Technical colleges ask us for a station on which students learn to program a robot. We want to offer a small six-axis collaborative arm with wrist camera and two-finger gripper, on a wheeled table with its hand-held control.

1. Volume: 2,000 stations a year.
2. Payload 3 kg at the tool flange, gripper and camera included, anywhere from 250 to 500 mm from the base axis with the tool pointing down, and down to the table.
3. Speed 180°/s at base, shoulder and elbow, 360°/s at the three wrist axes. Travel each way: half a turn at the base, 140° from straight at the elbow. The last axis turns endlessly.
4. The gripper takes parts up to 75 mm wide and presses with 200 N at each finger. It keeps its hold when power fails, and can then be opened by hand.
5. Tools fit to ISO 9409-1-50-4-M6. The arm's base fits our benches: four M6 on a 110 mm circle, two 5 mm dowels on the same circle.
6. Students stand beside it. It stops on contact at 150 N or less. When power fails at rest, the tool settles by 20 mm at most.
7. The control cabinet exists and stays separate. It supplies 48 V (300 W peak), 24 V (2 A) and 12 V (1 A).
8. The hand-held control has a touch screen and emergency stop, and hangs back on the table without looking.
9. The station passes an 850 mm door, is under 1.1 m long and under 65 kg. Work surface: at least 500 × 800 mm, 700 to 900 mm high.
10. It doesn't tip with the loaded arm stretched over any side. Taught positions don't drift as the worktop ages.
11. The arm is sealed to IP54.
12. A joint's electronics can be changed without taking the arm apart.

The maker machines, bends sheet and assembles in house, and buys castings, mouldings, extrusions, circuit boards and standard drive parts from regional suppliers.

# The design

**What the stretched arm asks of each joint**

I set the upper arm at 243.65 mm and the forearm at 213.25 mm. The last axis lies 85.35 mm further out and 112.35 mm to the side. With the tool down and the closed fingertips on the table, the wrist must stand about 107 mm above the shoulder. That leaves √(456.9² − 107²) + 85 = 530 mm in the arm's plane, or 541 mm from the base axis.

The shoulder is worst when the arm is level. The payload asks 3 × 9.81 × 0.542 = 16 N m. The links, at estimated masses, add about 20 N m, so the shoulder holds 36 N m. By the same sum the elbow holds about 16 N m and the first wrist 3.4 N m.

**Three joint sizes, one construction**

Direct drive is out: a frameless motor that fits a 90 mm housing gives 0.6 N m, a sixtieth of the need. A planetary gear with 5 arc minutes of play would let the tool wander by 0.8 mm at full stretch. I choose strain wave gears of 100 to 1, which have practically no play and leave room for a hollow shaft.

| | Motor × 100 × 0.7 | Gear | Usable |
|---|---|---|---|
| Base, shoulder | 42 N m | 40 N m | 40 N m |
| Elbow | 29 N m | 24 N m | 24 N m |
| Wrists | 7 N m | 7.8 N m | 7 N m |

One size for all six would simplify buying. But the large set of gear, bearing and motor weighs 0.48 kg more than the small one. Three of those about 0.5 m out add 7 N m, and the shoulder would need 43 N m against 40. Hence housings of 90, 75 and 63 mm. The base takes the shoulder's size so that the two share every piece.

In each joint one crossed roller bearing carries the output. Hub and output flange clamp its inner race, and a threaded ring holds the outer one.

**T-shaped housings and hidden screws**

Each housing holds a joint and ends in a side port for a neighbouring link. The volume is 4,000 large, 2,000 medium and 6,000 small housings a year, so they are die-cast in A380. Only the seam with a band beside it, the gear's seats, the motor's seats, the port and the holes are machined. Milling from solid would cut away most of the block each time. The elbow bend is cast too.

Axial bolts outside a port would add at least two 5.5 mm heads to its diameter. Instead a spigot enters the port, and radial M3 screws hold it: eight on the larger sizes, six on the small one. At the large joint's peak of 56 N m each screw carries 56 / (8 × 0.0405) = 170 N. A pin finds a slot and so lines up the holes, and a stretched rubber band covers and seals them.

The straight links are turned 6061 tubes. The upper one, 66 × 55 mm, sees 56,000 × 33 / 482,000 = 4 MPa in its plain part, so strength doesn't set its size. The two tubes run 93 mm apart sideways, which leaves 33 mm between their faces when the elbow folds.

**Holding still without power**

The gears can be driven backward, so each motor shaft needs a brake. A plain spring-applied disc brake needs a coil that works against its whole spring. I use an eight-armed steel star between friction washers, and a solenoid pin that drops between its arms. The coil lifts only the pin, against a spring of 0.3 N.

In the large joint the 280 N spring gives 2 × 0.15 × 280 × 0.0075 = 0.63 N m, or 63 N m at the output. The price is free play: up to an eighth of a turn of the motor, 0.45° at the joint. The tower that holds the solenoid is rounded toward the shaft, so that the arms pass it on their way in.

**A gripper that locks itself**

A pneumatic gripper would need an air supply and could let go when that fails. A flat motor with a 10 to 1 gearhead turns a Tr8 × 1.5 screw, whose bronze nut swings both fingers. The screw's lead angle is 3.8° and its friction angle about 9°, so it holds without current. A 2 mm key in its tip opens it by hand.

At the weakest point of the stroke each pad gets 0.168 of the nut's force before friction in the pivots, so 200 N needs 1,200 N or a little more. At a friction of 0.15 that takes 1.0 N m, and the drive peaks at 1.5 N m. Parallel cranks keep the pads parallel on a part held at the tips. A sprung hinge lets the fingers curl round one that touches further in.

Links, cheeks and body are aluminium, milled, turned or laser cut. The pivots run in bought plain bearings on hardened pins.

**Wires inside, camera cable outside**

A 48 V pair and a data pair run from board to board through a steel sleeve of 6 mm bore in each joint. They twist there as the joint turns. The last axis has a four-way slip ring. The 5 mm camera and gripper cable fits neither the occupied sleeve nor the slip ring, so it runs outside under three straps. That limits the wrists to about half a turn each way while it is fitted.

**Steel under the arm, board under the hands**

Bolted to the 25 mm board, the arm would lean on a material that creeps and swells. A 200 mm strip of it has the same second moment of area as a 120 × 40 × 3 steel tube, but about a seventieth of the modulus. Over the tube's span, 56 N m would move the tool by 1.5 mm instead of 0.02 mm.

So the steel tube crosses from bracket to bracket under the top. On it stands an aluminium riser, which passes through the board with 0.5 mm to spare all round and ends 0.5 mm above it. The arm's bolts clamp metal only. The 3 mm bracket flanges give too, and aren't in that figure.

Slotted aluminium uprights stand on steel rails with braked castors. Shelves, panel and brackets are laser-cut, bent and powder-coated steel.

The control's two moulded shells hold a bought 12.1 inch screen and a stop button. Its two studs drop into funnels that forgive 10 mm to either side.

**Building and opening it**

Each joint is finished on the bench, with the gear's two splines meshed before they go in. The arm is then joined from the foot outward, and the caps close last. For service, three screws free a cap. The sleeve's wires run through everything below it, so their plug is taken off them first. The slotted plate, its standoffs and the output encoder disc come off next, then the drive board. Gear and arm stay together.

**Check against the brief**

- **1, volume:** met by the choice of processes; casting and moulding tools serve the repeated shapes.
- **2, reach and payload:** reach met, 541 mm at the table; at 250 mm the elbow bends by up to 138° of its 160°, with the open fingertips on the table. Payload met by calculation, 36 of 40 N m. Held outward, with its centre about 120 mm past the flange, the same load takes up to about 39 of 40 N m at the shoulder and 6.9 of 7 N m at the wrist, so hardly anything is left there.
- **3, speed and travel:** the motors must run at 3,000 and 6,000 rpm; to be tested. Missed while students are in reach, since 150 N on contact needs a slower arm. Elbow met, 160° each way. The base joint allows a full turn, but the outside cable's slack at both is to be tested. Endless last axis: met by the bare arm, missed with the camera cable on. To drop that cable, the tool board must feed gripper and camera and cut the gripper's drive at once on a stop, as a line in the cable does now, and pictures go by radio; whether the slip ring carries the current is to be worked out.
- **4, gripper:** opening met, 85 mm. Hold met. Hand release is missed where a held part stands in the way of the key, which could also keep a finger trapped: the screw must be turnable from the side too. Where is to be worked out, since the nut passes along its whole thread, and then to be tested. Force met by calculation; to be tested.
- **5, interfaces:** met. The tool flange has four M6 and a 6 mm pin hole on 50 mm, round a 31.5 mm recess; the foot has four M6 holes, a 5 mm dowel hole and a slot for the second dowel on 110 mm.
- **6, safety:** contact is sensed by motor current; 150 N is to be tested, but missed at full speed: the load alone, 3 kg at 1.7 m/s, needs 4.3 J / 150 N = 29 mm to stop, more than a hand gives, and the moving arm adds to that. So the controller keeps the arm slower, by a limit still to be measured, unless a scanner sees nobody in reach. The scanner's place and its line to the safety relay have to be worked out. A hand between the pads would get the gripper's 200 N, so its board must limit the force until a part is held; how it tells the two apart is still open. Settling from rest is missed with the tool held straight out. The star's eight arms let the fingertips drop 0.0079 × (716 + 472 + 259) = 11.4 mm there, where four would give 23 mm, and 0.0079 × (542 + 299 + 85) = 7 mm with the tool down. The star's slip in catching the load comes on top of both sums: without gear friction the shoulder slips another 39 / (63 − 39) = 1.6 times its fall, held straight out 9.1 mm. That makes 20.5 mm, and elbow and wrist slip too. So the brakes need stiffer springs; how stiff has to be worked out from what the gears bear, and tested. After a power failure in motion the pin meets a turning star, which slips; that distance is to be tested. At 3,000 rpm eight arms pass every 2.5 ms, at the wrists' 6,000 rpm every 1.25 ms, but the pin needs √(2 × 1.9 mm × 1.7 g / 0.3 N) = 4.6 ms to drop; whether the resistor that the control cabinet puts across the dead supply slows the motors enough has to be worked out, and is to be tested too. If it doesn't, the pin needs a stiffer spring and a stronger coil.
- **7, supply:** voltages met. On 24 V the gripper's stall and the camera take 38 + 1.5 = 39.5 W of 48 W, on 12 V the screen and its USB socket 8 + 2.5 = 10.5 W of 12 W: met. While the gripper runs, its board must keep within the 2 A; the controller must hold the 300 W peak, both to be tested.
- **8, hand-held control:** screen and stop met; hanging it back without looking is to be tested.
- **9, size and mass:** about 740 mm wide over stop button and swivelled castors, about 950 mm long, top 610 × 920 mm at 780 mm: met. Mass is estimated at 53 to 59 kg; to be weighed.
- **10, tipping and drift:** tipping met at rest. Over the rear, 6.2 kg × 0.43 m = 2.7 kg m stands against about 39 × 0.28 = 11 kg m. Drift met in principle for the arm, since no wood lies in its load path; the worktop's own surface can still rise a little as it swells. After 0.5 mm it would press on the foot, whose 128 mm rim overlaps the 125 mm hole, so the hole must be wider. Parts on the board rise with it: how far, and whether they need a plate fixed to the steel tube, has to be worked out.
- **11, sealing:** gaskets, bands and lip seals are there; IP54 is to be tested. Camera and gripper reach only IP40, the hand-held control IP20.
- **12, service:** met. At the last joint the slip ring's leads run on to the tool board, and with a plug too wide for the sleeve the tool flange would have to come off. So each of the four leads has its own plug, 2 mm across: side by side they take 2 × (1 + √2) = 4.8 mm of the 6 mm bore. With 120 mm of slack in the tool flange they come up with the slip ring, and are parted above the joint. How easily the slack goes back is to be tested.

**Open points**

The model that follows has none of these changes yet.

- Its release waits for: measured speed limit and scanner, stiffer brake springs, side release, a grip limit for hands, the pin's catch at speed, a wider hole in the worktop and the sum of its swelling.
- Due by the first delivery: radio camera, with the gripper's feed and stop from the tool board.

design.py (build123d, millimetres) builds the pieces and their assembly, and ends with product, the parts list, where each made piece names the folder of its shop programs. Its other words: bodies: what moves as one, the first standing still; joins: how the copies of a body hold; joints: a tree, each at 0 in the pose drawn; loops: pins that close a linkage; couples: gears, screws, belts and cables; followers: pushed along until they touch; springs: their two ends; cables: drawn only; order: each copy with the way it comes from, and how far; show: about six seconds of the product at work; yearly: how many are made in a year; spec: the ratings, loads, sizes and flows of such a product; drives: what moves each axis; tools: tool points with their payload. Part 1 of 5:

FILE: design.py
"""Six-axis collaborative arm (500 mm, 3 kg) with wrist camera and two-finger gripper, on a training trolley with its pendant."""

import functools
import math
from dataclasses import dataclass

from build123d import *


# ---------------------------------------------------------------- arm
SHOULDER_HEIGHT, UPPER_ARM, FOREARM = 151.9, 243.65, 213.25
UPPER_OFFSET, FORE_OFFSET, WRIST_OFFSET = 120, 27, 112.35  # sideways from axis 1
WRIST_STEP, FLANGE_REACH = 85.35, 81.9
ARM_AT = (0, 260)  # axis 1 on the table
SWING, LEAN, RISE, ROLL = -61, -3, 9, 215
RATIO = 100

FIT, PRESS, LEAD = 0.04, 0.012, 0.4  # play on the diameter of a spigot; interference of a bearing seat (m5); lead-in chamfer
SEAT, SLIDING_SEAT = 0.02, 0.03  # play of a bearing or a gear ring in its housing (H7), and of a bearing that a spring shifts or that is bonded (G7)
PIN_GRIP = 0.02  # a hole is reamed this much under the m6 pin that is pressed in
PITCH = {2.5: 0.45, 3: 0.5, 4: 0.7, 5: 0.8, 6: 1, 8: 1.25}
CLEAR = {2.5: 2.9, 3: 3.4, 4: 4.5, 5: 5.5, 6: 6.6, 8: 9}
TAP_DRILL = {2.5: 2.05, 3: 2.5, 4: 3.3, 5: 4.2, 6: 5, 8: 6.8}
SINK = {3: 7.2, 4: 9.4}  # countersinks for ISO 10642
CAP_HEAD = {2.5: 4.5, 3: 5.5, 4: 7, 5: 8.5, 6: 10, 8: 13}  # ISO 4762

# Every link ends in a port, which takes the next one's spigot; radial screws hold it, under a rubber band.
NECK_L, NECK_STEP, SEAM, SCREW_SUNK = 8.5, 1.2, 1, 0.25
PORT_LESS, PORT_LEDGE = 0.6, 0.8  # a port is this much slimmer than its housing; the spigot stops on the ledge
PORT_PIN, PORT_PIN_L, PORT_PIN_OUT, PORT_PIN_Z, PORT_SLOT = 3, 6, 2.7, 3, (3.05, 5)  # a pin in the spigot finds a slot in the neck, and so the screws their holes
PORT_PIN_SEAT = 4.5  # its depth in an output flange
BAND_T, BAND_GRIP, SLIDE_T = 1.3, 0.4, 0.8  # a band is moulded tighter than its neck, and seals the screw holes

# Common to the three joint sizes
RING_T, RING_PITCH, RING_RELIEF, RING_PIN = 5, 0.75, 1.5, 2.5
SEAL_T, PILOT_L, FLANGE_BORE, FLANGE_WEB = 4, 2.5, 12, 6
CLAMP_GAP, CUP_WASHER_T, HUB_SPIGOT = 0.2, 1.5, 2.5  # the gap between flange and hub leaves all of their screws' pull to the inner race
SLEEVE_D, SLEEVE_WALL, SLEEVE_STOP, SLEEVE_END, HUB_WAY = 8, 1, 1, 1.2, 7  # the hub's shoulder under it; how far it reaches into the spiral plate; the hub's bore
SLEEVE_GROUND, SLEEVE_JOURNAL = SLEEVE_D - FIT, 7  # its free end is stepped down for the encoder disc
SHAFT_BORE, SHAFT_END, SHAFT_FLATS, SHAFT_PITCH, SHAFT_TIP, SHAFT_THREAD, SHAFT_JOURNAL = 9, 12, 11, 0.5, 3.5, 4.2, 10.8
FLATS_PLAY = 0.1  # of what is keyed on the shaft's flats
GEAR_NUT, GREASE_SEAL = (18, 7), (15, 3)  # across flats, length; outside, width
BALL_D, BALL_OD, BALL_W, BALL_LIP, LIP_T, BALL_SPRING = 15, 24, 5, 21, 1, 0.7  # 6802; bore and thickness of the lips behind the two; the room of the front one's wave spring
SKIN, POT_WALL, POCKET_FLOOR, RIB_W, POT_NOTCH, CAST_STOCK, CORE_DRAFT = 3, 2.8, 3.5, 7, (6, 6), 0.5, 1.5
GEAR_WALL, GEAR_RIB_W, TRUE_STOCK = 7.5, 6, 0.4  # the last is cast on outside at the seam, and turned off with the gear's seats
POST_ANGLES, POST_L, STUD_L = (75, 160, -75), 9, 6
PLATE_T, PLATE_SPIGOT = 2, 1.5
BRAKE_ANGLE, CATCH_D, CATCH_L, CATCH_GAP, CATCH_PLAY = 120, 5, 11, 0.4, 0.06  # the gap lies between star and lifted pin
STAR_T, STAR_ARMS, STAR_ARM, STAR_HUB, STAR_ROOM = 1.5, 8, (4.5, 2.5), 19, 0.6  # an arm's width at root and tip; its room in the brake's tower
BRAKE_STROKE = CATCH_GAP + STAR_T
SHIM_D, SHIM_T, SPRING_T, BRAKE_NUT = 18, 0.5, 1.2, (17, 1.6)
SOLENOID_D, SOLENOID_L, SOLENOID_NOSE, SOLENOID_HEX, SOLENOID_ROOM = 12, 13.5, (8, 0.5, 3), (10, 2.5), 0.4  # its nose: thread, pitch, length; its head: across flats, height
COIL_PLUG_ANGLE, COIL_PLUG_H, COIL_CONTACTS = 93, 1.6, (1.2, 1.9)  # their pitch, and how far inward of the plug's middle they lie
BOARD_T, BOARD_BORE = 1.6, 15.6
# Each encoder disc has two tracks, of 32 and 31 pole pairs, on a steel carrier. Their field falls to a tenth in each millimetre, so the reader on the board's other face gets 0.2% of it.
DISC_D, DISC_T, DISC_HUB, DISC_GAP, DISC_GRIP, READER_R = 29, 1.2, (14, 3), 1.3, 0.015, 11.24  # the gap to the board leaves 0.4 over the reader
DISC_SHIM, DISC_BOSS, DISC_SCREW, DISC_SCREW_Z, DISC_SCREW_ANGLES = (13, 0.3), 3.7, (2, 3), 2.25, (180, 270)  # the output's disc: its shim is picked from 0.1 to 0.6 to set that 0.4; its hub's height; its set screws
SPIRAL_T, SPIRAL_SLOT, SPIRAL_STEP, SPIRAL_SPAN, EAR_R = 1.5, 1.2, 2.6, 150, 3.2
BUSH_D, BUSH_FLANGE, BUSH_UNDER, BUSH_LIP, BUSH_PLAY, BUSH_GRIP = 10, (13, 1.2), 0.7, (5.8, 1), 0.12, 0.06  # its lip: bore, radius
GASKET_FREE, GASKET_T, GASKET_W = 2, 1.4, 3  # sponge, squeezed 30% when the cap's bosses seat
CAP_WALL, CAP_BEAD, CAP_LIP, CAP_CROWN, CAP_TAPER = 1.8, 1.3, 3.1, 1, 1.5
CAP_ANGLES, CAP_BOSS, CAP_WELL, CAP_SEAT, CAP_WASHER = (55, 180, -55), 10.6, 7.4, 3.8, (3.2, 7, 0.5)
MOTOR_PLUG_ANGLE, SLEEVE_PLUG_ANGLE, PLUG_H = -102, -149, 2  # both on top of the board, where the rim is low
CABLE_WAYS = ((0, 12), (MOTOR_PLUG_ANGLE, 9))  # angle and width of the notches in rear plate and board; the plugs pass through them


@dataclass(eq=False)
class Size:
    """One of three joint sizes. z runs from the seam toward the cap; the side port points along +x."""

    name: str
    d: float  # housing
    port_z: float  # seam to the port's axis
    port_x: float  # joint axis to the port's face
    blend: float  # radius between housing and port
    slope: float  # of the cap's rim
    rim: float  # its highest point, below the top
    cap_edge: float
    screws: int  # in a port
    roller: tuple  # crossed roller bearing: bore, outside, width, rollers' circle
    seal: tuple  # lip seal: shaft, outside
    hub_t: float
    gear: int  # strain wave frame size
    spline: tuple  # circular spline: outside, width, bolt circle, screws
    cup: tuple  # flexspline: pitch diameter, length below the teeth, boss, bolt circle, bore
    bolts: int  # in the flexspline, and in the output flange
    cup_screw: tuple  # thread, length
    flange_screw: tuple
    motor: tuple  # stator outside, stack length, end winding, stator bore, rotor bore
    wall_t: float  # bulkhead
    upper_post: float
    spline_tap: float = 7  # depth of the threads for the circular spline

    def __post_init__(s):
        s.r, s.port_d, s.neck_d, s.spigot_d = s.d / 2, s.d - PORT_LESS, s.d - 2 * NECK_STEP, s.d - 9
        s.thread_d, s.hub_pcd, s.post_r = s.roller[1] + 3, s.roller[0] - 2 * s.flange_screw[0] - 0.5, s.motor[0] / 2 + 4.2
        s.ring_pin_r, s.brake_r, s.board_r, s.spiral_r = (s.thread_d + s.seal[1]) / 4, s.post_r - 3, s.r - 4, s.post_r - 4
        s.star_r, s.tower_r, s.plate_r = s.brake_r - 1, s.brake_r - SOLENOID_D / 2, s.post_r + 3.3
        s.true_l = math.floor(s.port_z - s.port_d / 2 - s.blend)  # of the turned band by which the housing is held for its motor side
        s.shoulder_r = s.spline[0] / 2 + LEAD  # housing and ring both hold the outer race from here outward
        s.way_r = (s.post_r + s.r - 2.5) / 2  # middle of the cable way between motor pot and skin
        s.plug_r = max(s.way_r - 5.2, DISC_D / 2 + 8.2)  # the plugs' mouths
        s.z_pilot, s.z_roller = RING_T + PILOT_L, RING_T + s.roller[2]
        s.z_hub, s.z_cup = s.z_pilot + CLAMP_GAP, s.z_roller + s.hub_t
        s.z_spline = s.z_cup + s.cup[1]
        s.z_wall = s.z_spline + s.spline[1]
        s.z_floor = s.z_wall + s.wall_t
        s.z_front = s.z_floor - 4  # front shaft bearing
        s.z_stack = s.z_floor + 0.9 + s.motor[2]
        s.z_rear = s.z_stack + s.motor[1] + s.motor[2] - 1.1  # rear shaft bearing
        s.z_plate = s.z_rear + BALL_W + LIP_T  # the rear plate's back
        s.z_pot, s.z_brake, s.z_board = s.z_plate - PLATE_T, s.z_plate + 0.5, s.z_plate + POST_L
        s.z_roof = s.z_brake + SHIM_T + BRAKE_STROKE  # of the slot in the brake's tower
        s.z_tower, s.z_track = s.z_roof + SOLENOID_NOSE[2], s.z_board + BOARD_T + DISC_GAP  # the solenoid's seat; the face of the output's disc
        s.z_nut, s.z_disc = s.z_brake + 2 * SHIM_T + STAR_T + SPRING_T, s.z_board - DISC_GAP - DISC_T
        s.z_spiral = s.z_board + BOARD_T + s.upper_post
        s.z_sleeve = s.z_spiral + SLEEVE_END
        s.top = s.z_spiral + 7
        s.z_rim = s.top - s.rim - s.r * math.tan(math.radians(s.slope))  # where the rim's plane meets the axis


LARGE = Size("Large", d=90, port_z=61, port_x=58, blend=3.5, slope=16, rim=6, cap_edge=10, screws=8, roller=(50, 80, 13, 64.3), seal=(60, 68), hub_t=6.5, gear=20,
             spline=(70, 7.5, 62, 12), cup=(50.8, 21.3, 32, 24, 16), bolts=8, cup_screw=(5, 12), flange_screw=(4, 12), motor=(60, 13, 4.5, 43, 33), wall_t=7, upper_post=12, spline_tap=5.3)
MEDIUM = Size("Medium", d=75, port_z=45, port_x=57, blend=2.5, slope=19, rim=12.5, cap_edge=9, screws=8, roller=(40, 65, 10, 52), seal=(50, 58), hub_t=3, gear=17,
              spline=(60, 6.5, 54, 12), cup=(43.18, 21.4, 27.2, 19, 11), bolts=6, cup_screw=(5, 12), flange_screw=(4, 12), motor=(50, 14, 4, 35, 26), wall_t=5.7, upper_post=6)
SMALL = Size("Small", d=63, port_z=42, port_x=42.35, blend=2.5, slope=16, rim=6, cap_edge=8, screws=6, roller=(30, 55, 10, 42.1), seal=(40, 47), hub_t=2.5, gear=14,
             spline=(50, 6, 44, 6), cup=(35.56, 18.5, 23, 17, 11), bolts=6, cup_screw=(4, 10), flange_screw=(3, 10), motor=(40, 8, 3.6, 25.5, 17), wall_t=5.7, upper_post=6)

FOOT_D, FOOT_RIM, FOOT_PCD, FOOT_SCALLOP, FOOT_GLAND_Z = 128, 15, 110, 18, 10.5
FOOT_H = SHOULDER_HEIGHT - LARGE.port_z - SEAM
FOOT_CABLE_ANGLE, FOOT_DOWEL, FOOT_DOWEL_ANGLES = 90, 5, (0, 180)
FOOT_DOWEL_DEPTH, FOOT_SLOT = 7, (7.5, FOOT_DOWEL + FIT)  # the first dowel finds a hole, the second a radial slot: length, width
UPPER_TUBE_D, UPPER_TUBE_BORE, FORE_TUBE_D, FORE_TUBE_BORE, COLLAR_L, COLLAR_R, FLARE_R = 66, 55, 54, 45, 3, 5, 12
BEND_A, BEND_B, BEND_WALL, BEND_STRAIGHT = UPPER_OFFSET - MEDIUM.port_z - SEAM - FORE_OFFSET, 53, 3.5, (9, 14)  # corner to the faces toward elbow and forearm
UPPER_TUBE_L, FORE_TUBE_L = UPPER_ARM - LARGE.port_x - MEDIUM.port_x, FOREARM - BEND_B - SMALL.port_x
TOOL_L, TOOL_FLOOR, TOOL_SOCKET_Z = FLANGE_REACH - SMALL.port_z - SEAM, 14, 15  # socket: from the port's face
TOOL_PCD, TOOL_RECESS, TOOL_RECESS_L, TOOL_DOWEL = 50, 31.5, 6, 6  # ISO 9409-1-50-4-M6
TOOL_MOUTH = 7.6  # its threads are countersunk
TOOL_SOCKET_ANGLE, TOOL_BOARD_D, TOOL_BOARD_PITCH, TOOL_PLUG_R = 90, 48, 41, 12
CABLE_D, STRAP_W, STRAP_T, UPPER_STRAPS, FORE_STRAP = 5, 16, 2, (30, 108), 22  # the camera's cable runs outside, under straps

# ---------------------------------------------------------------- camera and gripper: z runs from the gripper's base to the fingertips
GRIP_D, CAMERA_T = 75, 13.5
LUG_W, LUG_Y, LUG_H, CAMERA_POCKET, CAMERA_Y, CAMERA_DEPTH = 52, (33, 53), 9, (40, 15), 43, 16
HOLLOW_D, HOLLOW_DEPTH, GROOVE_X, GROOVE_W, CAMERA_GLAND_ANGLE = 34, 10, 9, 4, 150
BODY_L, BODY_END_D, BODY_SCREW, BODY_SEAT = 41, 70, (16, 27), 9
BODY_DOWEL, BODY_DOWEL_L, BODY_DOWEL_R, BODY_DOWEL_ANGLES = 4, 10, 32, (25, 215)  # unevenly set, so that the gripper goes on one way only
LIGHT_D, LIGHT_GRIP, LIGHT_L, LIGHT_HEAD, LIGHT_Z = 2, 0.04, 9.5, (2.8, 0.8), 2.3  # the status light's pipe, beside the cable's gland
PALM_GAP, CHEEK_T, RAMP_Z, CHEEK_SCREW = 35, 5, (13, 28), (25, 34.5)
GRIP_BOARD_D, GRIP_BOARD_PITCH, GRIP_RECESS = 54, 49, (55, 5)
GRIP_MOTOR, GRIP_GEAR, GRIP_MOTOR_PITCH, MOTOR_ROOM = (43, 18), (32, 12), 23, 0.5  # flat motor and its one planetary stage: diameter, length
GRIP_PLUGS = {"cable": (9.3, 163), "motor": (7, -90), "counts": (11, 75), "camera": (11, 5)}  # radius and angle
KNUCKLE_AT, INNER_AT, ELBOW_AT = (30.5, 55), (12.7, 61.5), (62, 51)  # x, z of the pivots, fingers open
CRANK, OPEN, STROKE = 57, 41, 46.2  # length of the parallelogram's cranks, their angle when open, their swing
KNUCKLE_T, DISTAL_T, OUTER_W, INNER_W, LINK_PLAY, EYE_R, TOE = 8, 16, 27, 34.6, 0.4, 5, 9
KNUCKLE_PIN, MAIN_PIN, LINK_PIN, PIN_PLAY, KNUCKLE_HUB, SPACER_D = 8, 5, 4, 0.03, 16, 12
BUSHES, BUSH_OVER = {LINK_PIN: (5.5, 4), MAIN_PIN: (7, 5), KNUCKLE_PIN: (10, 8)}, 0.04  # every pivot runs in wrapped bushes: seat (H7), length; their oversize
CURL, HORN, TOE_PLAY = 29, (13.5, 20), 0.6  # the outer link's swing on the knuckle; the stop's reach from the elbow, and the angle of its tip; its seat is this much wider than the pin
SPRING_PIN, SPRING_PIN_FROM, COIL = 3, 12, (0.8, 5, 4)  # the finger springs' pin; their wire, bore and length
KNUCKLE_SEAT, MAIN_SEAT, LINK_SEAT = (pin - PIN_GRIP for pin in (KNUCKLE_PIN, MAIN_PIN, LINK_PIN))
TIP, PAD_T, FINGER_X, FINGER_L, TIP_Z, TIP_SCREWS = (4, 22, 37), 1.5, (-2.1, 5), 40, 8.5, (17, 30)
NUT_PIN_X, NUT_H, NUT_W, NUT_CORE, TAIL_L, TAIL_W, TAIL_ROOT, TAIL_SLOT = 12, 10, 20, 11.6, 23, (18.5, 10), 13, 15  # the knuckle's tail: width at its prongs' root and at its tip; where that root and the slot's flanks begin
BLOCK, BLOCK_PLAY = (7, 6, 7.8), 0.05  # slides in that slot: length, width, thickness
LEAD_D, LEAD_PITCH, JOURNAL_D, THRUST = 8, 1.5, 4, (14, 2.75, 3)  # Tr8 x 1.5; needle thrust bearing: outside, its thick race, its cage with the thin race
STUB_D, STUB_IN, SCREW_COLLAR, BACK_WASHER_T, BACK_SHIM_T, BACK_SEAT, RELEASE_KEY = 6, 5.5, (12, 1.6), 1, 0.3, 2.3, (2, 3)  # the screw's driven end, and what bears its collar; the hexagon socket in its tip
BAR_W, BAR_Z, BAR_LEG, BAR_SCREW_Z = 11, (74, 83), (9, 68.1), 71  # a leg's inner face and its end
BAR_DOWEL, BAR_DOWEL_L, BAR_DOWEL_SEAT, BAR_DOWEL_Z = 5, 12, 8, 78
FORK_DEPTH = (15, 9, 15.5)  # forks: at the knuckle, at the distal link, over the nut
CHEEK_EDGE = ((30, RAMP_Z[1], 1), (39.5, 49, 10), (38, 61, 10), (25, BAR_Z[1], 5))
NUT_SWING = (KNUCKLE_AT[0] - NUT_PIN_X) * math.tan(math.radians(STROKE / 2))
NUT_Z = KNUCKLE_AT[1] + NUT_SWING
CRANK_XZ = (CRANK * math.sin(math.radians(OPEN)), CRANK * math.cos(math.radians(OPEN)))
OUTER_END, INNER_END = ((x + CRANK_XZ[0], z + CRANK_XZ[1]) for x, z in (KNUCKLE_AT, INNER_AT))
OUTER_L = math.dist(ELBOW_AT, OUTER_END)
OUTER_TURN, ARM_TURN = (math.degrees(math.atan2(z - ELBOW_AT[1], x - ELBOW_AT[0])) for x, z in (OUTER_END, KNUCKLE_AT))  # seen from the elbow
THRUST_Z = BAR_Z[0] - THRUST[1] - THRUST[2]

# ---------------------------------------------------------------- trolley
TOP_W, TOP_L, TOP_T, TOP_Z = 610, 920, 25, 780
POST_W, POST_DEEP, POST_Y, SLOT_PITCH, SLOT_W, SLOT_LIP, SLOT_DEPTH = 40, 110, (60, 335), 35, 8.2, 3, 11.5  # 8 mm slots
POST_X, POST_CAP_T, POST_TAP = (TOP_W - POST_W) / 2, 3, 22
RAIL_W, RAIL_H, RAIL_WALL, RAIL_R, RAIL_Y, RAIL_Z, RAIL_ACCESS = 50, 30, 3, 4, (-327, 437), 89, 18
RAIL_TOP, UNDER_TOP = RAIL_Z + RAIL_H, TOP_Z - TOP_T
UPRIGHT_L = TOP_Z - RAIL_TOP - 1
RIVET_NUT = {6: (9, 13, 1.5, 4.7, 11.2), 10: (13, 19, 2, 5.4, 15.4)}  # as set: hole, head, its thickness, start and end of the thread behind the face
CASTOR_Y, WHEEL_D, WHEEL_W, CASTOR_W, CASTOR_TRAIL = (-302, 410), 75, 21.5, 62, 26
CASTOR_H, CASTOR_SWIVEL = RAIL_Z - RIVET_NUT[10][2], (95, 90, 115, 90)
SHELF_T, SHELF_L, SHELF_H, SHELF_Y, SHELF_SCREW = 1.5, 148, 20, (-69, 198), 45  # middles of foot shelf and cabinet floor
SHELF_W = 2 * (POST_X - RIVET_NUT[6][2]) - RAIL_W
BRACKET_T, BRACKET_FLANGE, BRACKET_Y, BRACKET_H, BRACKET_TIP = 3, 36, (-262, -10, 390), 85, 34
BRACKET_HOLES, BRACKET_BOLT_Z, TOP_SCREW_Y = ((-45, 40, 43), (-103, 24, 36)), 55, (-230, -40, 175, 360)  # y, diameter, below the top
INSIDE_X = POST_X - POST_W / 2
BOLT_Y = (POST_Y[0] - SLOT_PITCH, POST_Y[0] + SLOT_PITCH, POST_Y[1] - SLOT_PITCH, POST_Y[1] + SLOT_PITCH)
PANEL_T, PANEL_Y, PANEL_FLANGE, PANEL_BOLT_Z = 1.5, 8, 29, (170, 610)
PANEL_Z = (RAIL_TOP + 1, UNDER_TOP - BRACKET_H - 3, UNDER_TOP - BRACKET_T - 5)  # foot, top of the flanges, top
# The arm stands on steel: a cross member from bracket to bracket carries a riser, which passes freely through the table top
BEAM_W, BEAM_H, BEAM_L, BEAM_BOLT, BEAM_ACCESS, BEAM_NUT_ROOM = 120, 40, 516, (249, 45), 12, (14, 10)
RISER_D, RISER_BORE, RISER_PROUD, RISER_GAP, RISER_SCREW_PCD, RISER_SCREW_ANGLE, RISER_SUNK, RISER_DOWEL_SEAT = 124, 80, 0.5, 0.5, 100, 22.5, 11, 11
RISER_H, BEAM_TOP = BRACKET_T + TOP_T + RISER_PROUD, UNDER_TOP - BRACKET_T
NUT_PLATE, NUT_PLATE_R = (110, 100, 10), 5
HANG_T, HANG_Y, HANG_Z, HANG_BOLT_Z = 4, (80, 312), (448, 750), (465, 730)
HOLDER_T, HOLDER_W, HOLDER_Z, HOLDER_OUT, HOLDER_TAB, HOLDER_SCREW_Y, STUD_Y = 1.5, 150, (520, 672), 10.5, 20, 66, 45
STUD_D, STUD_HEAD, STUD_SLOT, STUD_FUNNEL, STUD_WINDOW = 4, (8, 2.2), (4.5, 36), (24, 20), 6.5  # slot and funnel: width, length; the window's depth in the holder's top
BOX_X, BOX, BOX_SOCKETS, BOX_SCREWS = -130, (130, 50, 30), (-40, 0, 40), 150  # where the control box plugs in

# ---------------------------------------------------------------- pendant: x to the right, y up, z toward the viewer, its back on z = 0
PENDANT_W, PENDANT_H, PENDANT_T, PENDANT_R, PENDANT_WALL, PENDANT_TILT, PENDANT_Y, PENDANT_Z = 310, 225, 34, 18, 2.5, 7, 210, 594
BACK_T, SCREEN, SCREEN_X, PANEL_SIZE = 28, (246, 185), -18, (256, 195, 9)
SCREEN_TAPE = 0.5  # foam tape holds the screen, and lets the shell expand on the glass
SCREEN_Z = PENDANT_T - PENDANT_WALL - SCREEN_TAPE
STOP_AT, STOP_TRAVEL, POWER_AT, STUD_UP = (131, 8), 3, (131, 62), 16
FREEDRIVE_AT = (105, 40)  # on the back, under the fingers of the right hand
USB_Y, USB_Z, USB_WINDOW, USB_COVER, SIDE_SCREW_PITCH = 36, 12, (15, 8), (32, 13, 1.5), 100  # in the right side
SHELL_SCREWS = [(x, y) for x in (-120, 0, 135) for y in (-105.5, 105.5)]
PENDANT_BOARD, PENDANT_BOARD_AT, PENDANT_BOARD_PITCH, PENDANT_BOARD_Z, PENDANT_GLAND_X = (70, 40), (0, -55), 60, 11, 25
PENDANT_PLUGS = {"cable": 13, "screen": -21, "power": -7, "freedrive": 6, "stop": 20}  # x of each; the cable's is on the board's lower edge

UP, DOWN = (Align.CENTER, Align.CENTER, Align.MIN), (Align.CENTER, Align.CENTER, Align.MAX)


# ================================================================ features
def corners(outline):
    """The points of an outline; a third number at a point is its chamfer."""
    points = []
    for before, here, after in zip(outline[-1:] + outline[:-1], outline, outline[1:] + outline[:1]):
        if len(here) == 2:
            points.append(here)
        else:
            points += [tuple(here[i] + (other[i] - here[i]) * here[2] / math.dist(here[:2], other[:2]) for i in (0, 1)) for other in (before, after)]
    return points


def flat(outline, plane=Plane.XY):
    points = corners(outline)
    clockwise = sum(a[0] * b[1] - b[0] * a[1] for a, b in zip(points, points[1:] + points[:1])) < 0
    with BuildSketch(plane) as sketch:
        Polygon(*(points[::-1] if clockwise else points), align=None)
    return sketch.sketch


def half_section(outline):
    """(radius, z) points, to revolve about z."""
    return flat(outline, Plane.XZ)


def bent(points, t, plane):
    """The section of a sheet whose middle runs through these points, bent at a radius of one thickness."""
    with BuildSketch(plane) as sketch:
        with BuildLine():
            FilletPolyline(*points, radius=1.5 * t)
        trace(line_width=t)
    return sketch.sketch


def rounded(points, plane=Plane.XY):
    """A polygon with a radius at each corner (x, y, radius)."""
    with BuildSketch(plane) as sketch:
        add(flat([p[:2] for p in points]))
        for x, y, radius in points:
            if radius:
                fillet(sketch.vertices().sort_by_distance((x, y, 0))[0], radius)
    return sketch.sketch


def bar(a, b, width):
    """A slot's outline from the point a to the point b."""
    with BuildSketch() as sketch:
        with Locations(((a[0] + b[0]) / 2, (a[1] + b[1]) / 2)):
            SlotCenterToCenter(math.dist(a, b), width, rotation=math.degrees(math.atan2(b[1] - a[1], b[0] - a[0])))
    return sketch.sketch


def drill(d, depth):
    Cylinder(d / 2, depth, align=DOWN, mode=Mode.SUBTRACT)


def tap(d, depth):
    """A blind thread, drilled two pitches deeper."""
    drill(d, depth)
    drill(TAP_DRILL[d], depth + 2 * PITCH[d])


def countersink(d, depth):
    add(turned([(0, 0.2), (SINK[d] / 2 + 0.2, 0.2), (CLEAR[d] / 2, (CLEAR[d] - SINK[d]) / 2), (CLEAR[d] / 2, -depth), (0, -depth)]), mode=Mode.SUBTRACT)


def facing(at, way, x=None):
    """A place whose z points that way."""
    return Location(Plane(at, x_dir=x, z_dir=way))


def polar(r, angle, z=0):
    return Vector(r * math.cos(math.radians(angle)), r * math.sin(math.radians(angle)), z)


def circle_of(count, r, z, start=0, way=1):
    """Places on a bolt circle, facing +z or -z."""
    return [facing(polar(r, start + 360 * k / count, z), (0, 0, way), (1, 0, 0)) for k in range(count)]


def radial(s, r, z=-NECK_L / 2):
    """Places of a port's ring of screws, facing outward."""
    return [facing(polar(r, (k + 0.5) * 360 / s.screws, z), polar(1, (k + 0.5) * 360 / s.screws), (0, 0, 1)) for k in range(s.screws)]


def posts(s, z, angles=POST_ANGLES):
    return [Pos(polar(s.post_r, angle, z)) for angle in angles]


def cap_posts(s, z):
    return posts(s, z, CAP_ANGLES)


def port_pin(s, z=-PORT_PIN_Z):
    """The place of a spigot's pin, facing outward."""
    return facing((s.spigot_d / 2, 0, z), (1, 0, 0), (0, 0, 1))


def port_slot(s):
    """Through the neck, seen on the port's face."""
    return flat([(x, side * PORT_SLOT[0] / 2) for x, side in ((s.spigot_d / 2 - 3, 1), (s.spigot_d / 2 - 3, -1), (s.neck_d / 2 + 3, -1), (s.neck_d / 2 + 3, 1))])


def port_of(s):
    """The middle of a housing's port face; z points out of it."""
    return facing((s.port_x, 0, s.port_z), (1, 0, 0), (0, 0, 1))


def rim_of(s, above=0):
    """The sloping plane between a housing and its cap."""
    return Plane(Pos(0, 0, s.z_rim) * Rot(0, -s.slope, 0)).offset(above)


def port_bore(s):
    """What is turned out of a port, whose face is z = 0."""
    return [(0, 1), (s.spigot_d / 2 + LEAD, 1), (s.spigot_d / 2 + LEAD, 0), (s.spigot_d / 2, -LEAD), (s.spigot_d / 2, -NECK_L), (0, -NECK_L)]


def cut_port(s, at):
    """Face, bore, neck, slot and screw holes of a cast port."""
    neck = [(0, 0), (s.neck_d / 2, 0), (s.neck_d / 2, -NECK_L), (s.r + 0.5, -NECK_L), (s.r + 0.5, 2), (0, 2)]
    for outline in (port_bore(s), neck):
        revolve(at * half_section(outline), Plane(at).location.z_axis, mode=Mode.SUBTRACT)
    extrude(at * port_slot(s), amount=-PORT_SLOT[1], mode=Mode.SUBTRACT)
    with Locations(*(at * p for p in radial(s, s.neck_d / 2))):
        countersink(3, 5)


def ring(bore, d, t, z=0):
    with BuildPart() as part:
        with BuildSketch(Plane.XY.offset(z)):
            Circle(d / 2)
            Circle(bore / 2, mode=Mode.SUBTRACT)
        extrude(amount=t)
    return part.part


def turned(outline):
    with BuildPart() as part:
        revolve(half_section(outline), Axis.Z)
    return part.part


# ================================================================ joints: made pieces, most in their joint's frame
@functools.cache
def housing_skin(s):
    """The outside of a housing as cast, with stock on the seam and the port's face. Where the rim is low, the motor pot stands above it."""
    with BuildPart() as skin:
        with Locations((0, 0, -CAST_STOCK)):
            Cylinder(s.r, s.top + 20, rotation=(0, 0, 180), align=UP)
        with BuildSketch(Plane.YZ):
            with Locations((0, s.port_z)):
                Circle(s.port_d / 2)
        extrude(amount=s.port_x + CAST_STOCK)
        fillet([e for e in skin.edges() if e.geom_type not in (GeomType.LINE, GeomType.CIRCLE)], s.blend)
        split(bisect_by=rim_of(s), keep=Keep.BOTTOM)
        with Locations((0, 0, s.z_pot + 1.5)):
            Cone(s.post_r + 4.1, s.post_r + 3.3, 30, align=DOWN)
    return skin.part


def gear_bore(s):
    """Thread, bearing seat and seat of the circular spline, from the seam inward."""
    thread, seat, spline = s.thread_d / 2, (s.roller[1] + SEAT) / 2, (s.spline[0] + SEAT) / 2
    return [(thread, 0), (thread, RING_T + 0.2), (seat, RING_T + 0.2, LEAD), (seat, s.z_roller), (s.shoulder_r, s.z_roller),
            (s.shoulder_r, s.z_spline - 1), (spline, s.z_spline - 1 + LEAD), (spline, s.z_wall)]


def motor_bore(s):
    """The pot's rim, stator seat and the front bearing's seat with the room of its spring, from the cap inward."""
    stator, rim, seat, floor = s.motor[0] / 2 + 0.025, s.plate_r + 0.4, (BALL_OD + SLIDING_SEAT) / 2, s.z_front - BALL_SPRING
    return [(rim, s.z_pot + 2), (rim, s.z_pot), (stator, s.z_pot, LEAD), (stator, s.z_stack), (stator - 0.8, s.z_stack), (stator - 0.8, s.z_floor),
            (seat, s.z_floor, LEAD), (seat, floor), (BALL_LIP / 2, floor), (BALL_LIP / 2, s.z_wall)]


def drafted(*steps):
    """A stepped core from (radius at the mouth, z at the mouth, z at the floor, radius at the floor's edge) rows."""
    sides = [p for r, mouth, floor, edge in steps for p in ((r, mouth, 0), (r - abs(floor - mouth) * math.tan(math.radians(CORE_DRAFT)), floor, edge))]
    return rounded([(0, sides[0][1], 0), *sides, (0, sides[-1][1], 0)], Plane.XZ)


def ribs(angles, r, width, low, high, length=20):
    """Radial ribs from the radius r outward; they taper from the height low to high."""
    with BuildPart() as part:
        with BuildSketch(Plane.XY.offset(low)):
            with Locations(*(Rot(0, 0, angle) * Pos(r, 0) for angle in angles)):
                Rectangle(length, width, align=(Align.MIN, Align.CENTER))
        extrude(amount=abs(high - low), dir=(0, 0, math.copysign(1, high - low)), taper=CORE_DRAFT)
    return part.part


@functools.cache
def gear_core(s):
    """The room of bearing and gear. Its step leaves the bearing a shoulder all round; where a full wall would be too thick to cast, ribs carry that shoulder inward and centre the circular spline."""
    c, full, thinned = CAST_STOCK, s.shoulder_r - 0.3, s.r - GEAR_WALL
    with BuildPart() as core:
        revolve(drafted((s.roller[1] / 2 - c, -2 * c, s.z_roller - c, 0), (max(full, thinned), s.z_roller - c, s.z_wall - c, 0)), Axis.Z)
        if thinned > full:
            add(ribs([360 * k / s.spline[3] for k in range(s.spline[3])], s.spline[0] / 2 - 1, GEAR_RIB_W, s.z_wall, s.z_roller - c), mode=Mode.SUBTRACT)
    return core.part


@functools.cache
def motor_core(s):
    """The room under the cap, the motor pot, the pockets between pot and skin, and a notch in the pot for the motor's leads."""
    c, low, high, pot, tapped = CAST_STOCK, s.z_wall + POCKET_FLOOR, s.z_pot + 1, s.motor[0] / 2 + POT_WALL, s.spline[2] / 2 + 2.5
    skirt = s.r - SKIN + (s.top + 2 - s.z_pot) * math.tan(math.radians(CORE_DRAFT))
    with BuildPart() as pockets:
        with BuildSketch(Plane.XZ) as section:
            Polygon((tapped + 0.2, low), (s.r - SKIN - 0.7, low), (s.r - SKIN - 0.1, high), (pot, high), (pot + 0.4, low + 8), (tapped, low + 5), align=None)
            fillet(section.vertices().group_by(Axis.Y)[0], 1)
        revolve(axis=Axis.Z)
        add(ribs(POST_ANGLES, pot - 2, RIB_W + 0.2, low - 1, high + 1), mode=Mode.SUBTRACT)
    with BuildPart() as core:
        revolve(drafted((skirt, s.top + 2, s.z_pot + c, 0), (s.motor[0] / 2 - 0.8 - c, s.z_pot + c, s.z_floor + c, 0.8), (BALL_LIP / 2 - c, s.z_floor + c, s.z_wall - c, 0)), Axis.Z)
        add(pockets.part)
        add(ribs((MOTOR_PLUG_ANGLE,), pot - 6, POT_NOTCH[0], high, s.z_pot - POT_NOTCH[1], 7.5))
    return core.part


@functools.cache
def port_core(s):
    """The hollow of the port. It thins the gear room's wall, and opens into the pockets and the room under the cap."""
    thinned = s.roller[1] / 2 + 1.8
    barrel = turned([(0, 0), (s.r + 1, 0), (s.r + 1, s.z_roller - 1), (thinned, s.z_roller + 3), (thinned, s.z_wall - 0.5), (s.r - 5, s.z_wall + POCKET_FLOOR - 0.2), (s.r - 5, s.top), (0, s.top)])
    with BuildPart() as core:
        with BuildSketch(Plane.YZ.offset(s.port_x + 2 * CAST_STOCK)):
            with Locations((0, s.port_z)):
                Circle(s.spigot_d / 2 - PORT_LEDGE + 0.25)
        extrude(amount=-s.port_x, taper=CORE_DRAFT)
        add(Rot(0, 0, 180) * barrel, mode=Mode.SUBTRACT)
    return core.part


@functools.cache
def housing_casting(s):
    with BuildPart() as casting:
        add(housing_skin(s))
        for core in (gear_core, motor_core, port_core):
            add(core(s), mode=Mode.SUBTRACT)
    return casting.part


def spline_holes(s):
    return circle_of(s.spline[3], s.spline[2] / 2, s.z_wall, 180 / s.spline[3], -1)


def housing(s):
    with BuildPart() as part:
        add(housing_casting(s))
        revolve(half_section([(0, -1), (s.r + 1, -1), (s.r + 1, 0), *gear_bore(s), (0, s.z_wall)]), Axis.Z, mode=Mode.SUBTRACT)
        revolve(half_section([(0, s.z_pot + 2), *motor_bore(s), (0, s.z_wall)]), Axis.Z, mode=Mode.SUBTRACT)
        with Locations((0, 0, RING_T + 0.2)):
            drill(s.thread_d + 0.4, RING_RELIEF)
        cut_port(s, port_of(s))
        with Locations(*spline_holes(s)):
            tap(3, s.spline_tap)
        with Locations(*posts(s, s.z_pot)):
            tap(3, 5)
    return part.part


def dome(s, less):
    """The cap's shell, this much inside its outer face."""
    low, r = s.z_rim - 25, s.r + 0.3 - less
    edge = r - (s.top - low) * math.tan(math.radians(CAP_TAPER))
    with BuildPart() as part:
        with BuildSketch(Plane.XZ) as section:
            with BuildLine():
                Polyline((0, s.top + CAP_CROWN - less), (0, low), (r, low), (edge, s.top - less - 0.5))
                TangentArc((0, s.top + CAP_CROWN - less), (edge, s.top - less - 0.5), tangent=(1, 0))
            make_face()
            fillet(section.vertices().sort_by_distance((edge, s.top, 0))[0], s.cap_edge - less)
        revolve(axis=Axis.Z)
    return part.part


def cap(s):
    seat, low = s.top - CAP_SEAT, s.z_rim - 20
    with BuildPart() as room:
        add(dome(s, CAP_WALL))
        with Locations(*cap_posts(s, s.z_spiral + SPIRAL_T)):
            Cone(CAP_BOSS / 2 - 0.3, CAP_BOSS / 2, 10, align=UP, mode=Mode.SUBTRACT)
    with BuildPart() as lip_room:
        with Locations((0, 0, low)):
            Cone(s.r + 0.65, s.r + 0.15, 40, align=UP)
        split(bisect_by=rim_of(s, GASKET_T), keep=Keep.BOTTOM)
    with BuildPart() as part:
        with Locations((0, 0, low)):
            Cone(s.r + CAP_BEAD + 0.6, s.r + CAP_BEAD, 40, align=UP)
        split(bisect_by=rim_of(s, GASKET_T + CAP_WALL), keep=Keep.BOTTOM)
        chamfer(part.faces().sort_by(rim_of(s).location.z_axis)[-1].edges(), 0.9)
        add(dome(s, 0))
        split(bisect_by=rim_of(s, GASKET_T - CAP_LIP), keep=Keep.TOP)
        add(room.part, mode=Mode.SUBTRACT)
        add(lip_room.part, mode=Mode.SUBTRACT)
        with Locations(*cap_posts(s, seat)):
            Cone(CAP_WELL / 2, CAP_WELL / 2 + 0.2, 8, align=UP, mode=Mode.SUBTRACT)
            drill(CLEAR[3], CAP_SEAT + 1)
    return part.part


def gasket(s):
    """Flat, at its free thickness; it lies on the sloping rim."""
    r, stretch = s.r - 0.15, 1 / math.cos(math.radians(s.slope))
    with BuildPart() as part:
        with BuildSketch():
            Ellipse(r * stretch, r)
            Ellipse(r * stretch - GASKET_W, r - GASKET_W, mode=Mode.SUBTRACT)
        extrude(amount=GASKET_FREE)
    return part.part


def bearing_ring_outline(s):
    return [(s.seal[1] / 2, 0.2, LEAD), (s.thread_d / 2, 0.2, 0.5), (s.thread_d / 2, RING_T, 0.5), (s.shoulder_r, RING_T), (s.shoulder_r, RING_T - 0.3), (s.seal[1] / 2, RING_T - 0.3)]


def ring_pins(s):
    return circle_of(4, s.ring_pin_r, 0.2, 45, -1)


def bearing_ring(s):
    """Screws into the housing, clamps the outer race and carries the lip seal."""
    with BuildPart() as part:
        revolve(half_section(bearing_ring_outline(s)), Axis.Z)
        with Locations(*ring_pins(s)):
            drill(RING_PIN, 3)
    return part.part


def flange_outline(s):
    spigot, mouth, heads, end = (s.spigot_d - FIT) / 2, s.spigot_d / 2 - 6.5, (s.hub_pcd + CAP_HEAD[s.flange_screw[0]]) / 2 + 0.5, -SEAM - NECK_L
    pilot = (s.roller[0] - PRESS) / 2  # g5
    return [(FLANGE_BORE / 2, s.z_pilot - FLANGE_WEB, LEAD), (heads, s.z_pilot - FLANGE_WEB), (heads, -3), (mouth, -3), (mouth, end), (spigot, end, LEAD),
            (spigot, -0.3), (s.seal[0] / 2, -0.3), (s.seal[0] / 2, RING_T, LEAD), (pilot, RING_T), (pilot, s.z_pilot, LEAD), (FLANGE_BORE / 2, s.z_pilot)]


def flange_holes(s):
    return circle_of(s.bolts, s.hub_pcd / 2, s.z_pilot - FLANGE_WEB, 180 / s.bolts, -1)


def output_flange(s):
    """Clamps the inner race against the hub; its spigot enters the next port."""
    with BuildPart() as part:
        revolve(half_section(flange_outline(s)), Axis.Z)
        with Locations(*flange_holes(s)):
            drill(CLEAR[s.flange_screw[0]], FLANGE_WEB)
        with Locations(*radial(s, s.spigot_d / 2, -SEAM - NECK_L / 2)):
            drill(3, 7)
        with Locations(port_pin(s, -SEAM - PORT_PIN_Z)):
            drill(PORT_PIN - PIN_GRIP, PORT_PIN_SEAT)
    return part.part


def hub_outline(s):
    bore, way, race = SLEEVE_D / 2, HUB_WAY / 2, (s.roller[0] - PRESS) / 2
    shoulder, pilot, top = s.roller[0] / 2 + 3, (s.cup[4] - FIT) / 2, s.z_cup + HUB_SPIGOT
    return [(way, s.z_hub, LEAD), (race, s.z_hub, LEAD), (race, s.z_roller), (shoulder, s.z_roller), (shoulder, s.z_cup - 0.5), (s.cup[2] / 2, s.z_cup - 0.5),
            (s.cup[2] / 2, s.z_cup), (pilot, s.z_cup), (pilot, top, LEAD), (bore, top, LEAD), (bore, s.z_hub + SLEEVE_STOP), (way, s.z_hub + SLEEVE_STOP)]


def cup_holes(s, z):
    return circle_of(s.bolts, s.cup[3] / 2, z)


def hub_holes(s):
    return circle_of(s.bolts, s.hub_pcd / 2, s.z_hub, 180 / s.bolts, -1)


def hub(s):
    """Sits in the inner race and carries the flexspline and the cable sleeve."""
    with BuildPart() as part:
        revolve(half_section(hub_outline(s)), Axis.Z)
        with Locations(*cup_holes(s, s.z_cup)):
            drill(s.cup_screw[0], s.z_cup - s.z_hub)
        with Locations(*hub_holes(s)):
            drill(s.flange_screw[0], s.z_cup - s.z_hub)
    return part.part


def cup_washer(s):
    """Spreads the screws' load over the flexspline's boss."""
    wide = CAP_HEAD[s.cup_screw[0]] + 0.5
    with BuildPart() as part:
        with BuildSketch():
            Circle((s.cup[3] + wide) / 2)
            Circle((s.cup[3] - wide) / 2, mode=Mode.SUBTRACT)
            with PolarLocations(s.cup[3] / 2, s.bolts):
                Circle(CLEAR[s.cup_screw[0]] / 2, mode=Mode.SUBTRACT)
        extrude(amount=CUP_WASHER_T)
    return part.part


def shaft_outline(s):
    end, seat, rotor, journal = SHAFT_END / 2 - FIT / 4, (BALL_D + PRESS) / 2, s.motor[4] / 2 - 0.015, (SHAFT_JOURNAL + DISC_GRIP) / 2
    tip, magnets, top = s.z_spline - SHAFT_TIP, (s.z_stack - 2, s.z_rear - 0.5), s.z_disc + DISC_HUB[1]
    return [(SHAFT_BORE / 2, tip), (end, tip, 0.3), (end, s.z_wall - 0.3), (seat, s.z_wall - 0.3, LEAD), (seat, s.z_front + BALL_W), (seat + 1.2, s.z_front + BALL_W),
            (seat + 1.2, s.z_front + BALL_W + 0.5), (rotor + 1.5, s.z_front + BALL_W + 0.5), (rotor + 1.5, magnets[0]), (rotor, magnets[0]), (rotor, magnets[1], 0.2),
            (seat + 0.5, magnets[1]), (seat + 0.5, s.z_rear), (seat, s.z_rear), (seat, s.z_brake, LEAD), (end, s.z_brake), (end, s.z_disc, 0.3),
            (journal, s.z_disc), (journal, top, 0.3), (SHAFT_BORE / 2, top)]


def shaft_threads(s):
    """From and to: the gear nut's, and the brake nut's."""
    return (s.z_spline - SHAFT_TIP, s.z_spline - SHAFT_TIP + SHAFT_THREAD), (s.z_disc, s.z_nut - 0.8)


def motor_shaft(s):
    """Hollow; two flats at one end drive the wave generator, two at the other the brake's friction washers."""
    with BuildPart() as part:
        revolve(half_section(shaft_outline(s)), Axis.Z)
        for z, outward in ((s.z_wall - 0.3, DOWN), (s.z_brake, UP)):
            with Locations((0, 0, z)):
                with GridLocations(SHAFT_FLATS + 2, 0, 2, 1):
                    Box(2, BALL_D, 15, align=outward, mode=Mode.SUBTRACT)
    return part.part


def gear_nut_bore():
    """From the seal's end to the face that clamps, which is z = 0."""
    seal, floor = GREASE_SEAL[0] / 2, GREASE_SEAL[1] - GEAR_NUT[1]
    return [(seal + LEAD, -GEAR_NUT[1]), (seal, LEAD - GEAR_NUT[1]), (seal, floor), (SHAFT_END / 2, floor), (SHAFT_END / 2, 0)]


def make_gear_nut():
    """Clamps the wave generator, and carries the seal that keeps the gear's grease out of the hollow shaft."""
    with BuildPart() as nut:
        with BuildSketch():
            RegularPolygon(GEAR_NUT[0] / 2, 6, major_radius=False)
        extrude(amount=-GEAR_NUT[1])
        revolve(half_section([(0, -GEAR_NUT[1]), *gear_nut_bore(), (0, 0)]), Axis.Z, mode=Mode.SUBTRACT)
    return nut.part


def rear_plate_outline(s):
    """As turned; of the ring on its back only the brake's tower is left standing."""
    spigot, boss, seat, lip = (s.motor[0] + 0.05 - FIT) / 2, BALL_OD / 2 + 1.5, (BALL_OD + SLIDING_SEAT) / 2, s.z_plate - LIP_T
    return [(seat, s.z_rear, 0.3), (boss, s.z_rear), (boss, s.z_pot - PLATE_SPIGOT), (spigot, s.z_pot - PLATE_SPIGOT, LEAD), (spigot, s.z_pot), (s.plate_r, s.z_pot),
            (s.plate_r, s.z_tower), (s.tower_r, s.z_tower), (s.tower_r, s.z_plate), (BALL_LIP / 2, s.z_plate), (BALL_LIP / 2, lip), (seat, lip)]


def tower_outline(s):
    """Round toward the shaft, so that the star's arms pass it on their way in."""
    return Rot(0, 0, BRAKE_ANGLE) * bar((s.brake_r - 0.3, 0), (s.r + SOLENOID_D, 0), SOLENOID_D)


def solenoid_at(s):
    return [Pos(polar(s.brake_r, BRAKE_ANGLE, s.z_tower))]


def solenoid_notch(s, room):
    """Open to the rim, so that board and spiral plate pass the solenoid."""
    return Rot(0, 0, BRAKE_ANGLE) * bar((s.brake_r, 0), (s.r + SOLENOID_D, 0), SOLENOID_D + 2 * room)


def way_notches(s, radius):
    """For the lead to the port and the motor's leads."""
    inner, outer = s.plug_r + 1.2, s.r + 5
    return [Rot(0, 0, angle) * rounded([(inner, -w / 2, radius), (outer, -w / 2, 0), (outer, w / 2, 0), (inner, w / 2, radius)]) for angle, w in CABLE_WAYS]


def rear_plate(s):
    """Holds the rear shaft bearing against its lip, and so locates the shaft both ways. The brake's solenoid screws into its tower, through which the star runs.
    The motor's leads run under it, and rise through its edge, 5 clear of the star."""
    thread, pitch, _ = SOLENOID_NOSE
    with BuildPart() as part:
        revolve(half_section(rear_plate_outline(s)), Axis.Z)
        with BuildSketch(Plane.XY.offset(s.z_plate)):
            Circle(s.r)
            add(tower_outline(s), mode=Mode.SUBTRACT)
        extrude(amount=s.z_tower - s.z_plate, mode=Mode.SUBTRACT)
        with Locations(*solenoid_at(s)):
            drill(thread, s.z_tower - s.z_roof + pitch)
            drill(thread - pitch, s.z_tower - s.z_plate)
        with Locations((0, 0, s.z_roof)):
            drill(2 * (s.star_r + STAR_ROOM), s.z_roof - s.z_plate)
        for notch in way_notches(s, 3.5):
            extrude(notch, amount=s.top, mode=Mode.SUBTRACT)
        with Locations(*posts(s, s.z_plate)):
            drill(CLEAR[3], PLATE_T)
    return part.part


def brake_star(s):
    """Slips between friction washers when the catch pin stops one of its arms; they taper, so that they spring under the blow."""
    (root, tip), hub_r = STAR_ARM, STAR_HUB / 2
    with BuildPart() as part:
        with BuildSketch() as star:
            Circle(hub_r)
            with PolarLocations(0, STAR_ARMS, BRAKE_ANGLE + 180 / STAR_ARMS):
                add(flat([(hub_r - 1, -root / 2), (s.star_r + 0.2, -tip / 2), (s.star_r + 0.2, tip / 2), (hub_r - 1, root / 2)]))
            Circle(s.star_r, mode=Mode.INTERSECT)
            fillet([v for v in star.vertices() if math.hypot(v.X, v.Y) < s.star_r - 1 and abs(v.Y) > 0.1], 1.5)
            Circle(SHAFT_END / 2 + 0.1, mode=Mode.SUBTRACT)
        extrude(amount=STAR_T)
    return part.part


def sleeve_outline(s):
    bore, journal = SLEEVE_D / 2 - SLEEVE_WALL, (SLEEVE_JOURNAL - SEAT) / 2
    step, length = (z - s.z_hub - SLEEVE_STOP for z in (s.z_track - DISC_SHIM[1], s.z_sleeve))
    return [(bore, 0), (SLEEVE_GROUND / 2, 0, 0.3), (SLEEVE_GROUND / 2, step, 0.15), (journal, step), (journal, length, 0.2), (bore, length)]


def sleeve(s):
    """Turns with the output, carries its encoder disc on a shoulder, and keeps the wires off the motor shaft; ground for seal, disc and bush."""
    return turned(sleeve_outline(s))

def spiral_plate(s):
    """Steadies the sleeve's free end; its slots let it follow the sleeve. Each ear is screwed to a standoff, and takes one of the cap's screws."""
    radii = [r for r in (BUSH_D / 2 + 3.5 + SPIRAL_STEP * k for k in range(8)) if r < s.tower_r - 2.2]
    with BuildPart() as part:
        with BuildSketch() as plate:
            Circle(s.spiral_r)
            for post, screw_at in zip(POST_ANGLES, CAP_ANGLES):
                hole = polar(s.post_r, abs(post - screw_at) / 2)
                with Locations(Rot(0, 0, (post + screw_at) / 2) * Pos(hole.X + EAR_R, 0)):
                    RectangleRounded(15, 2 * (hole.Y + EAR_R), EAR_R, align=(Align.MAX, Align.CENTER))
            add(solenoid_notch(s, 0.7), mode=Mode.SUBTRACT)
            fillet([v for v in plate.vertices() if abs(math.hypot(v.X, v.Y) - s.spiral_r) < 0.01 and abs(v.Y) > 0.1], 1)
            with Locations(*posts(s, 0)):
                Circle(CLEAR[3] / 2, mode=Mode.SUBTRACT)
            with Locations(*cap_posts(s, 0)):
                Circle(1.5, mode=Mode.SUBTRACT)
            Circle(BUSH_D / 2, mode=Mode.SUBTRACT)
            for k, r in enumerate(radii):
                for half in (0, 180):
                    add(arc_slot(r, BRAKE_ANGLE + 15 + 90 * k + half, SPIRAL_SPAN), mode=Mode.SUBTRACT)
        extrude(amount=SPIRAL_T)
    return part.part


def arc_slot(r, start, span):
    with BuildSketch() as slot:
        SlotArc(Edge.make_circle(r, start_angle=start, end_angle=start + span), SPIRAL_SLOT)
    return slot.sketch


def bush_outline():
    """The spiral plate's underside is z = 0."""
    bore, shank, flange, lip, top = (SLEEVE_JOURNAL - SEAT + BUSH_PLAY) / 2, (BUSH_D + BUSH_GRIP) / 2, BUSH_FLANGE[0] / 2, BUSH_LIP[0] / 2, SPIRAL_T + BUSH_FLANGE[1]
    return [(bore, -BUSH_UNDER, 0.2), (shank, -BUSH_UNDER, 0.3), (shank, SPIRAL_T), (flange, SPIRAL_T), (flange, top), (lip, top), (lip, SPIRAL_T), (bore, SPIRAL_T)]


def make_sleeve_bush():
    """Bears the sleeve's end and covers its rim: the wires bend over this lip, which stands still with them."""
    with BuildPart() as bush:
        with BuildSketch(Plane.XZ) as section:
            add(flat(bush_outline()))
            fillet(section.vertices().sort_by_distance((BUSH_LIP[0] / 2, SPIRAL_T + BUSH_FLANGE[1], 0))[0], BUSH_LIP[1])
        revolve(axis=Axis.Z)
    return bush.part


def coil_plug(s):
    """Where the brake solenoid's lead is plugged in."""
    return polar(s.post_r, COIL_PLUG_ANGLE, s.z_board + BOARD_T)


def drive_board(s):
    with BuildPart() as part:
        with BuildSketch():
            Circle(s.board_r)
            Circle(BOARD_BORE / 2, mode=Mode.SUBTRACT)
            add(way_notches(s, 1), mode=Mode.SUBTRACT)
            with Locations(*posts(s, 0)):
                Circle(1.6, mode=Mode.SUBTRACT)
            add(solenoid_notch(s, SOLENOID_ROOM), mode=Mode.SUBTRACT)
        extrude(amount=BOARD_T)
    return part.part


def sliding_ring(s):
    return ring(s.spigot_d + 0.3, s.d - 0.4, SLIDE_T)


def band(s):
    inner, outer = s.neck_d / 2 - BAND_GRIP, s.neck_d / 2 + BAND_T
    return turned([(inner, 0.1 - NECK_L), (outer, 0.1 - NECK_L, 0.3), (outer, -0.1, 0.3), (inner, -0.1)])


def make_large_housing():
    return housing(LARGE)


def make_medium_housing():
    return housing(MEDIUM)


def make_small_housing():
    return housing(SMALL)


def make_large_cap():
    return cap(LARGE)


def make_medium_cap():
    return cap(MEDIUM)


def make_small_cap():
    return cap(SMALL)


def make_large_gasket():
    return gasket(LARGE)


def make_medium_gasket():
    return gasket(MEDIUM)


def make_small_gasket():
    return gasket(SMALL)


def make_large_bearing_ring():
    return bearing_ring(LARGE)


def make_medium_bearing_ring():
    return bearing_ring(MEDIUM)


def make_small_bearing_ring():
    return bearing_ring(SMALL)


def make_large_output_flange():
    return output_flange(LARGE)


def make_medium_output_flange():
    return output_flange(MEDIUM)


def make_small_output_flange():
    return output_flange(SMALL)


def make_large_hub():
    return hub(LARGE)


def make_medium_hub():
    return hub(MEDIUM)


def make_small_hub():
    return hub(SMALL)


def make_large_cup_washer():
    return cup_washer(LARGE)


def make_medium_cup_washer():
    return cup_washer(MEDIUM)


def make_small_cup_washer():
    return cup_washer(SMALL)


def make_large_motor_shaft():
    return motor_shaft(LARGE)


def make_medium_motor_shaft():
    return motor_shaft(MEDIUM)


def make_small_motor_shaft():
    return motor_shaft(SMALL)


def make_large_rear_plate():
    return rear_plate(LARGE)


def make_medium_rear_plate():
    return rear_plate(MEDIUM)


def make_small_rear_plate():
    return rear_plate(SMALL)


def make_large_brake_star():
    return brake_star(LARGE)


def make_medium_brake_star():
    return brake_star(MEDIUM)


def make_small_brake_star():
    return brake_star(SMALL)


def make_large_sleeve():
    return sleeve(LARGE)


def make_medium_sleeve():
    return sleeve(MEDIUM)


def make_small_sleeve():
    return sleeve(SMALL)


def make_large_spiral_plate():
    return spiral_plate(LARGE)


def make_medium_spiral_plate():
    return spiral_plate(MEDIUM)


def make_small_spiral_plate():
    return spiral_plate(SMALL)


def make_large_drive_board():
    return drive_board(LARGE)


def make_medium_drive_board():
    return drive_board(MEDIUM)


def make_small_drive_board():
    return drive_board(SMALL)


def make_large_sliding_ring():
    return sliding_ring(LARGE)


def make_medium_sliding_ring():
    return sliding_ring(MEDIUM)


def make_small_sliding_ring():
    return sliding_ring(SMALL)


def make_large_band():
    return band(LARGE)


def make_medium_band():
    return band(MEDIUM)


def make_small_band():
    return band(SMALL)


# ================================================================ links
def neck_outline(s, z):
    """A turned port whose face is at z: from the ledge outward, over the face, down the neck."""
    return [(s.spigot_d / 2, z - NECK_L), (s.spigot_d / 2, z, LEAD), (s.neck_d / 2, z), (s.neck_d / 2, z - NECK_L)]


def foot_outline():
    bore = LARGE.spigot_d / 2 - 2.5
    return [(bore, 0, 1), (bore, FOOT_H - NECK_L), *neck_outline(LARGE, FOOT_H), (LARGE.r, FOOT_H - NECK_L), (LARGE.r, FOOT_H - NECK_L - 4), (FOOT_D / 2, FOOT_RIM), (FOOT_D / 2, 0, 0.5)]


FOOT_BOLTS = circle_of(4, FOOT_PCD / 2, FOOT_RIM, 45)
FOOT_DOWELS = [facing(polar(FOOT_PCD / 2, angle), (0, 0, -1)) for angle in FOOT_DOWEL_ANGLES]
FOOT_GLAND = facing(polar(FOOT_D / 2 - 3, FOOT_CABLE_ANGLE, FOOT_GLAND_Z), polar(1, FOOT_CABLE_ANGLE), (0, 0, 1))


def foot_scallop():
    return bar((FOOT_PCD / 2 + 2, 0), (FOOT_PCD / 2 + 22, 0), FOOT_SCALLOP)


def foot_slot():
    with BuildSketch() as slot:
        with PolarLocations(FOOT_PCD / 2, 1, FOOT_DOWEL_ANGLES[1]):
            SlotOverall(*FOOT_SLOT)
    return slot.sketch
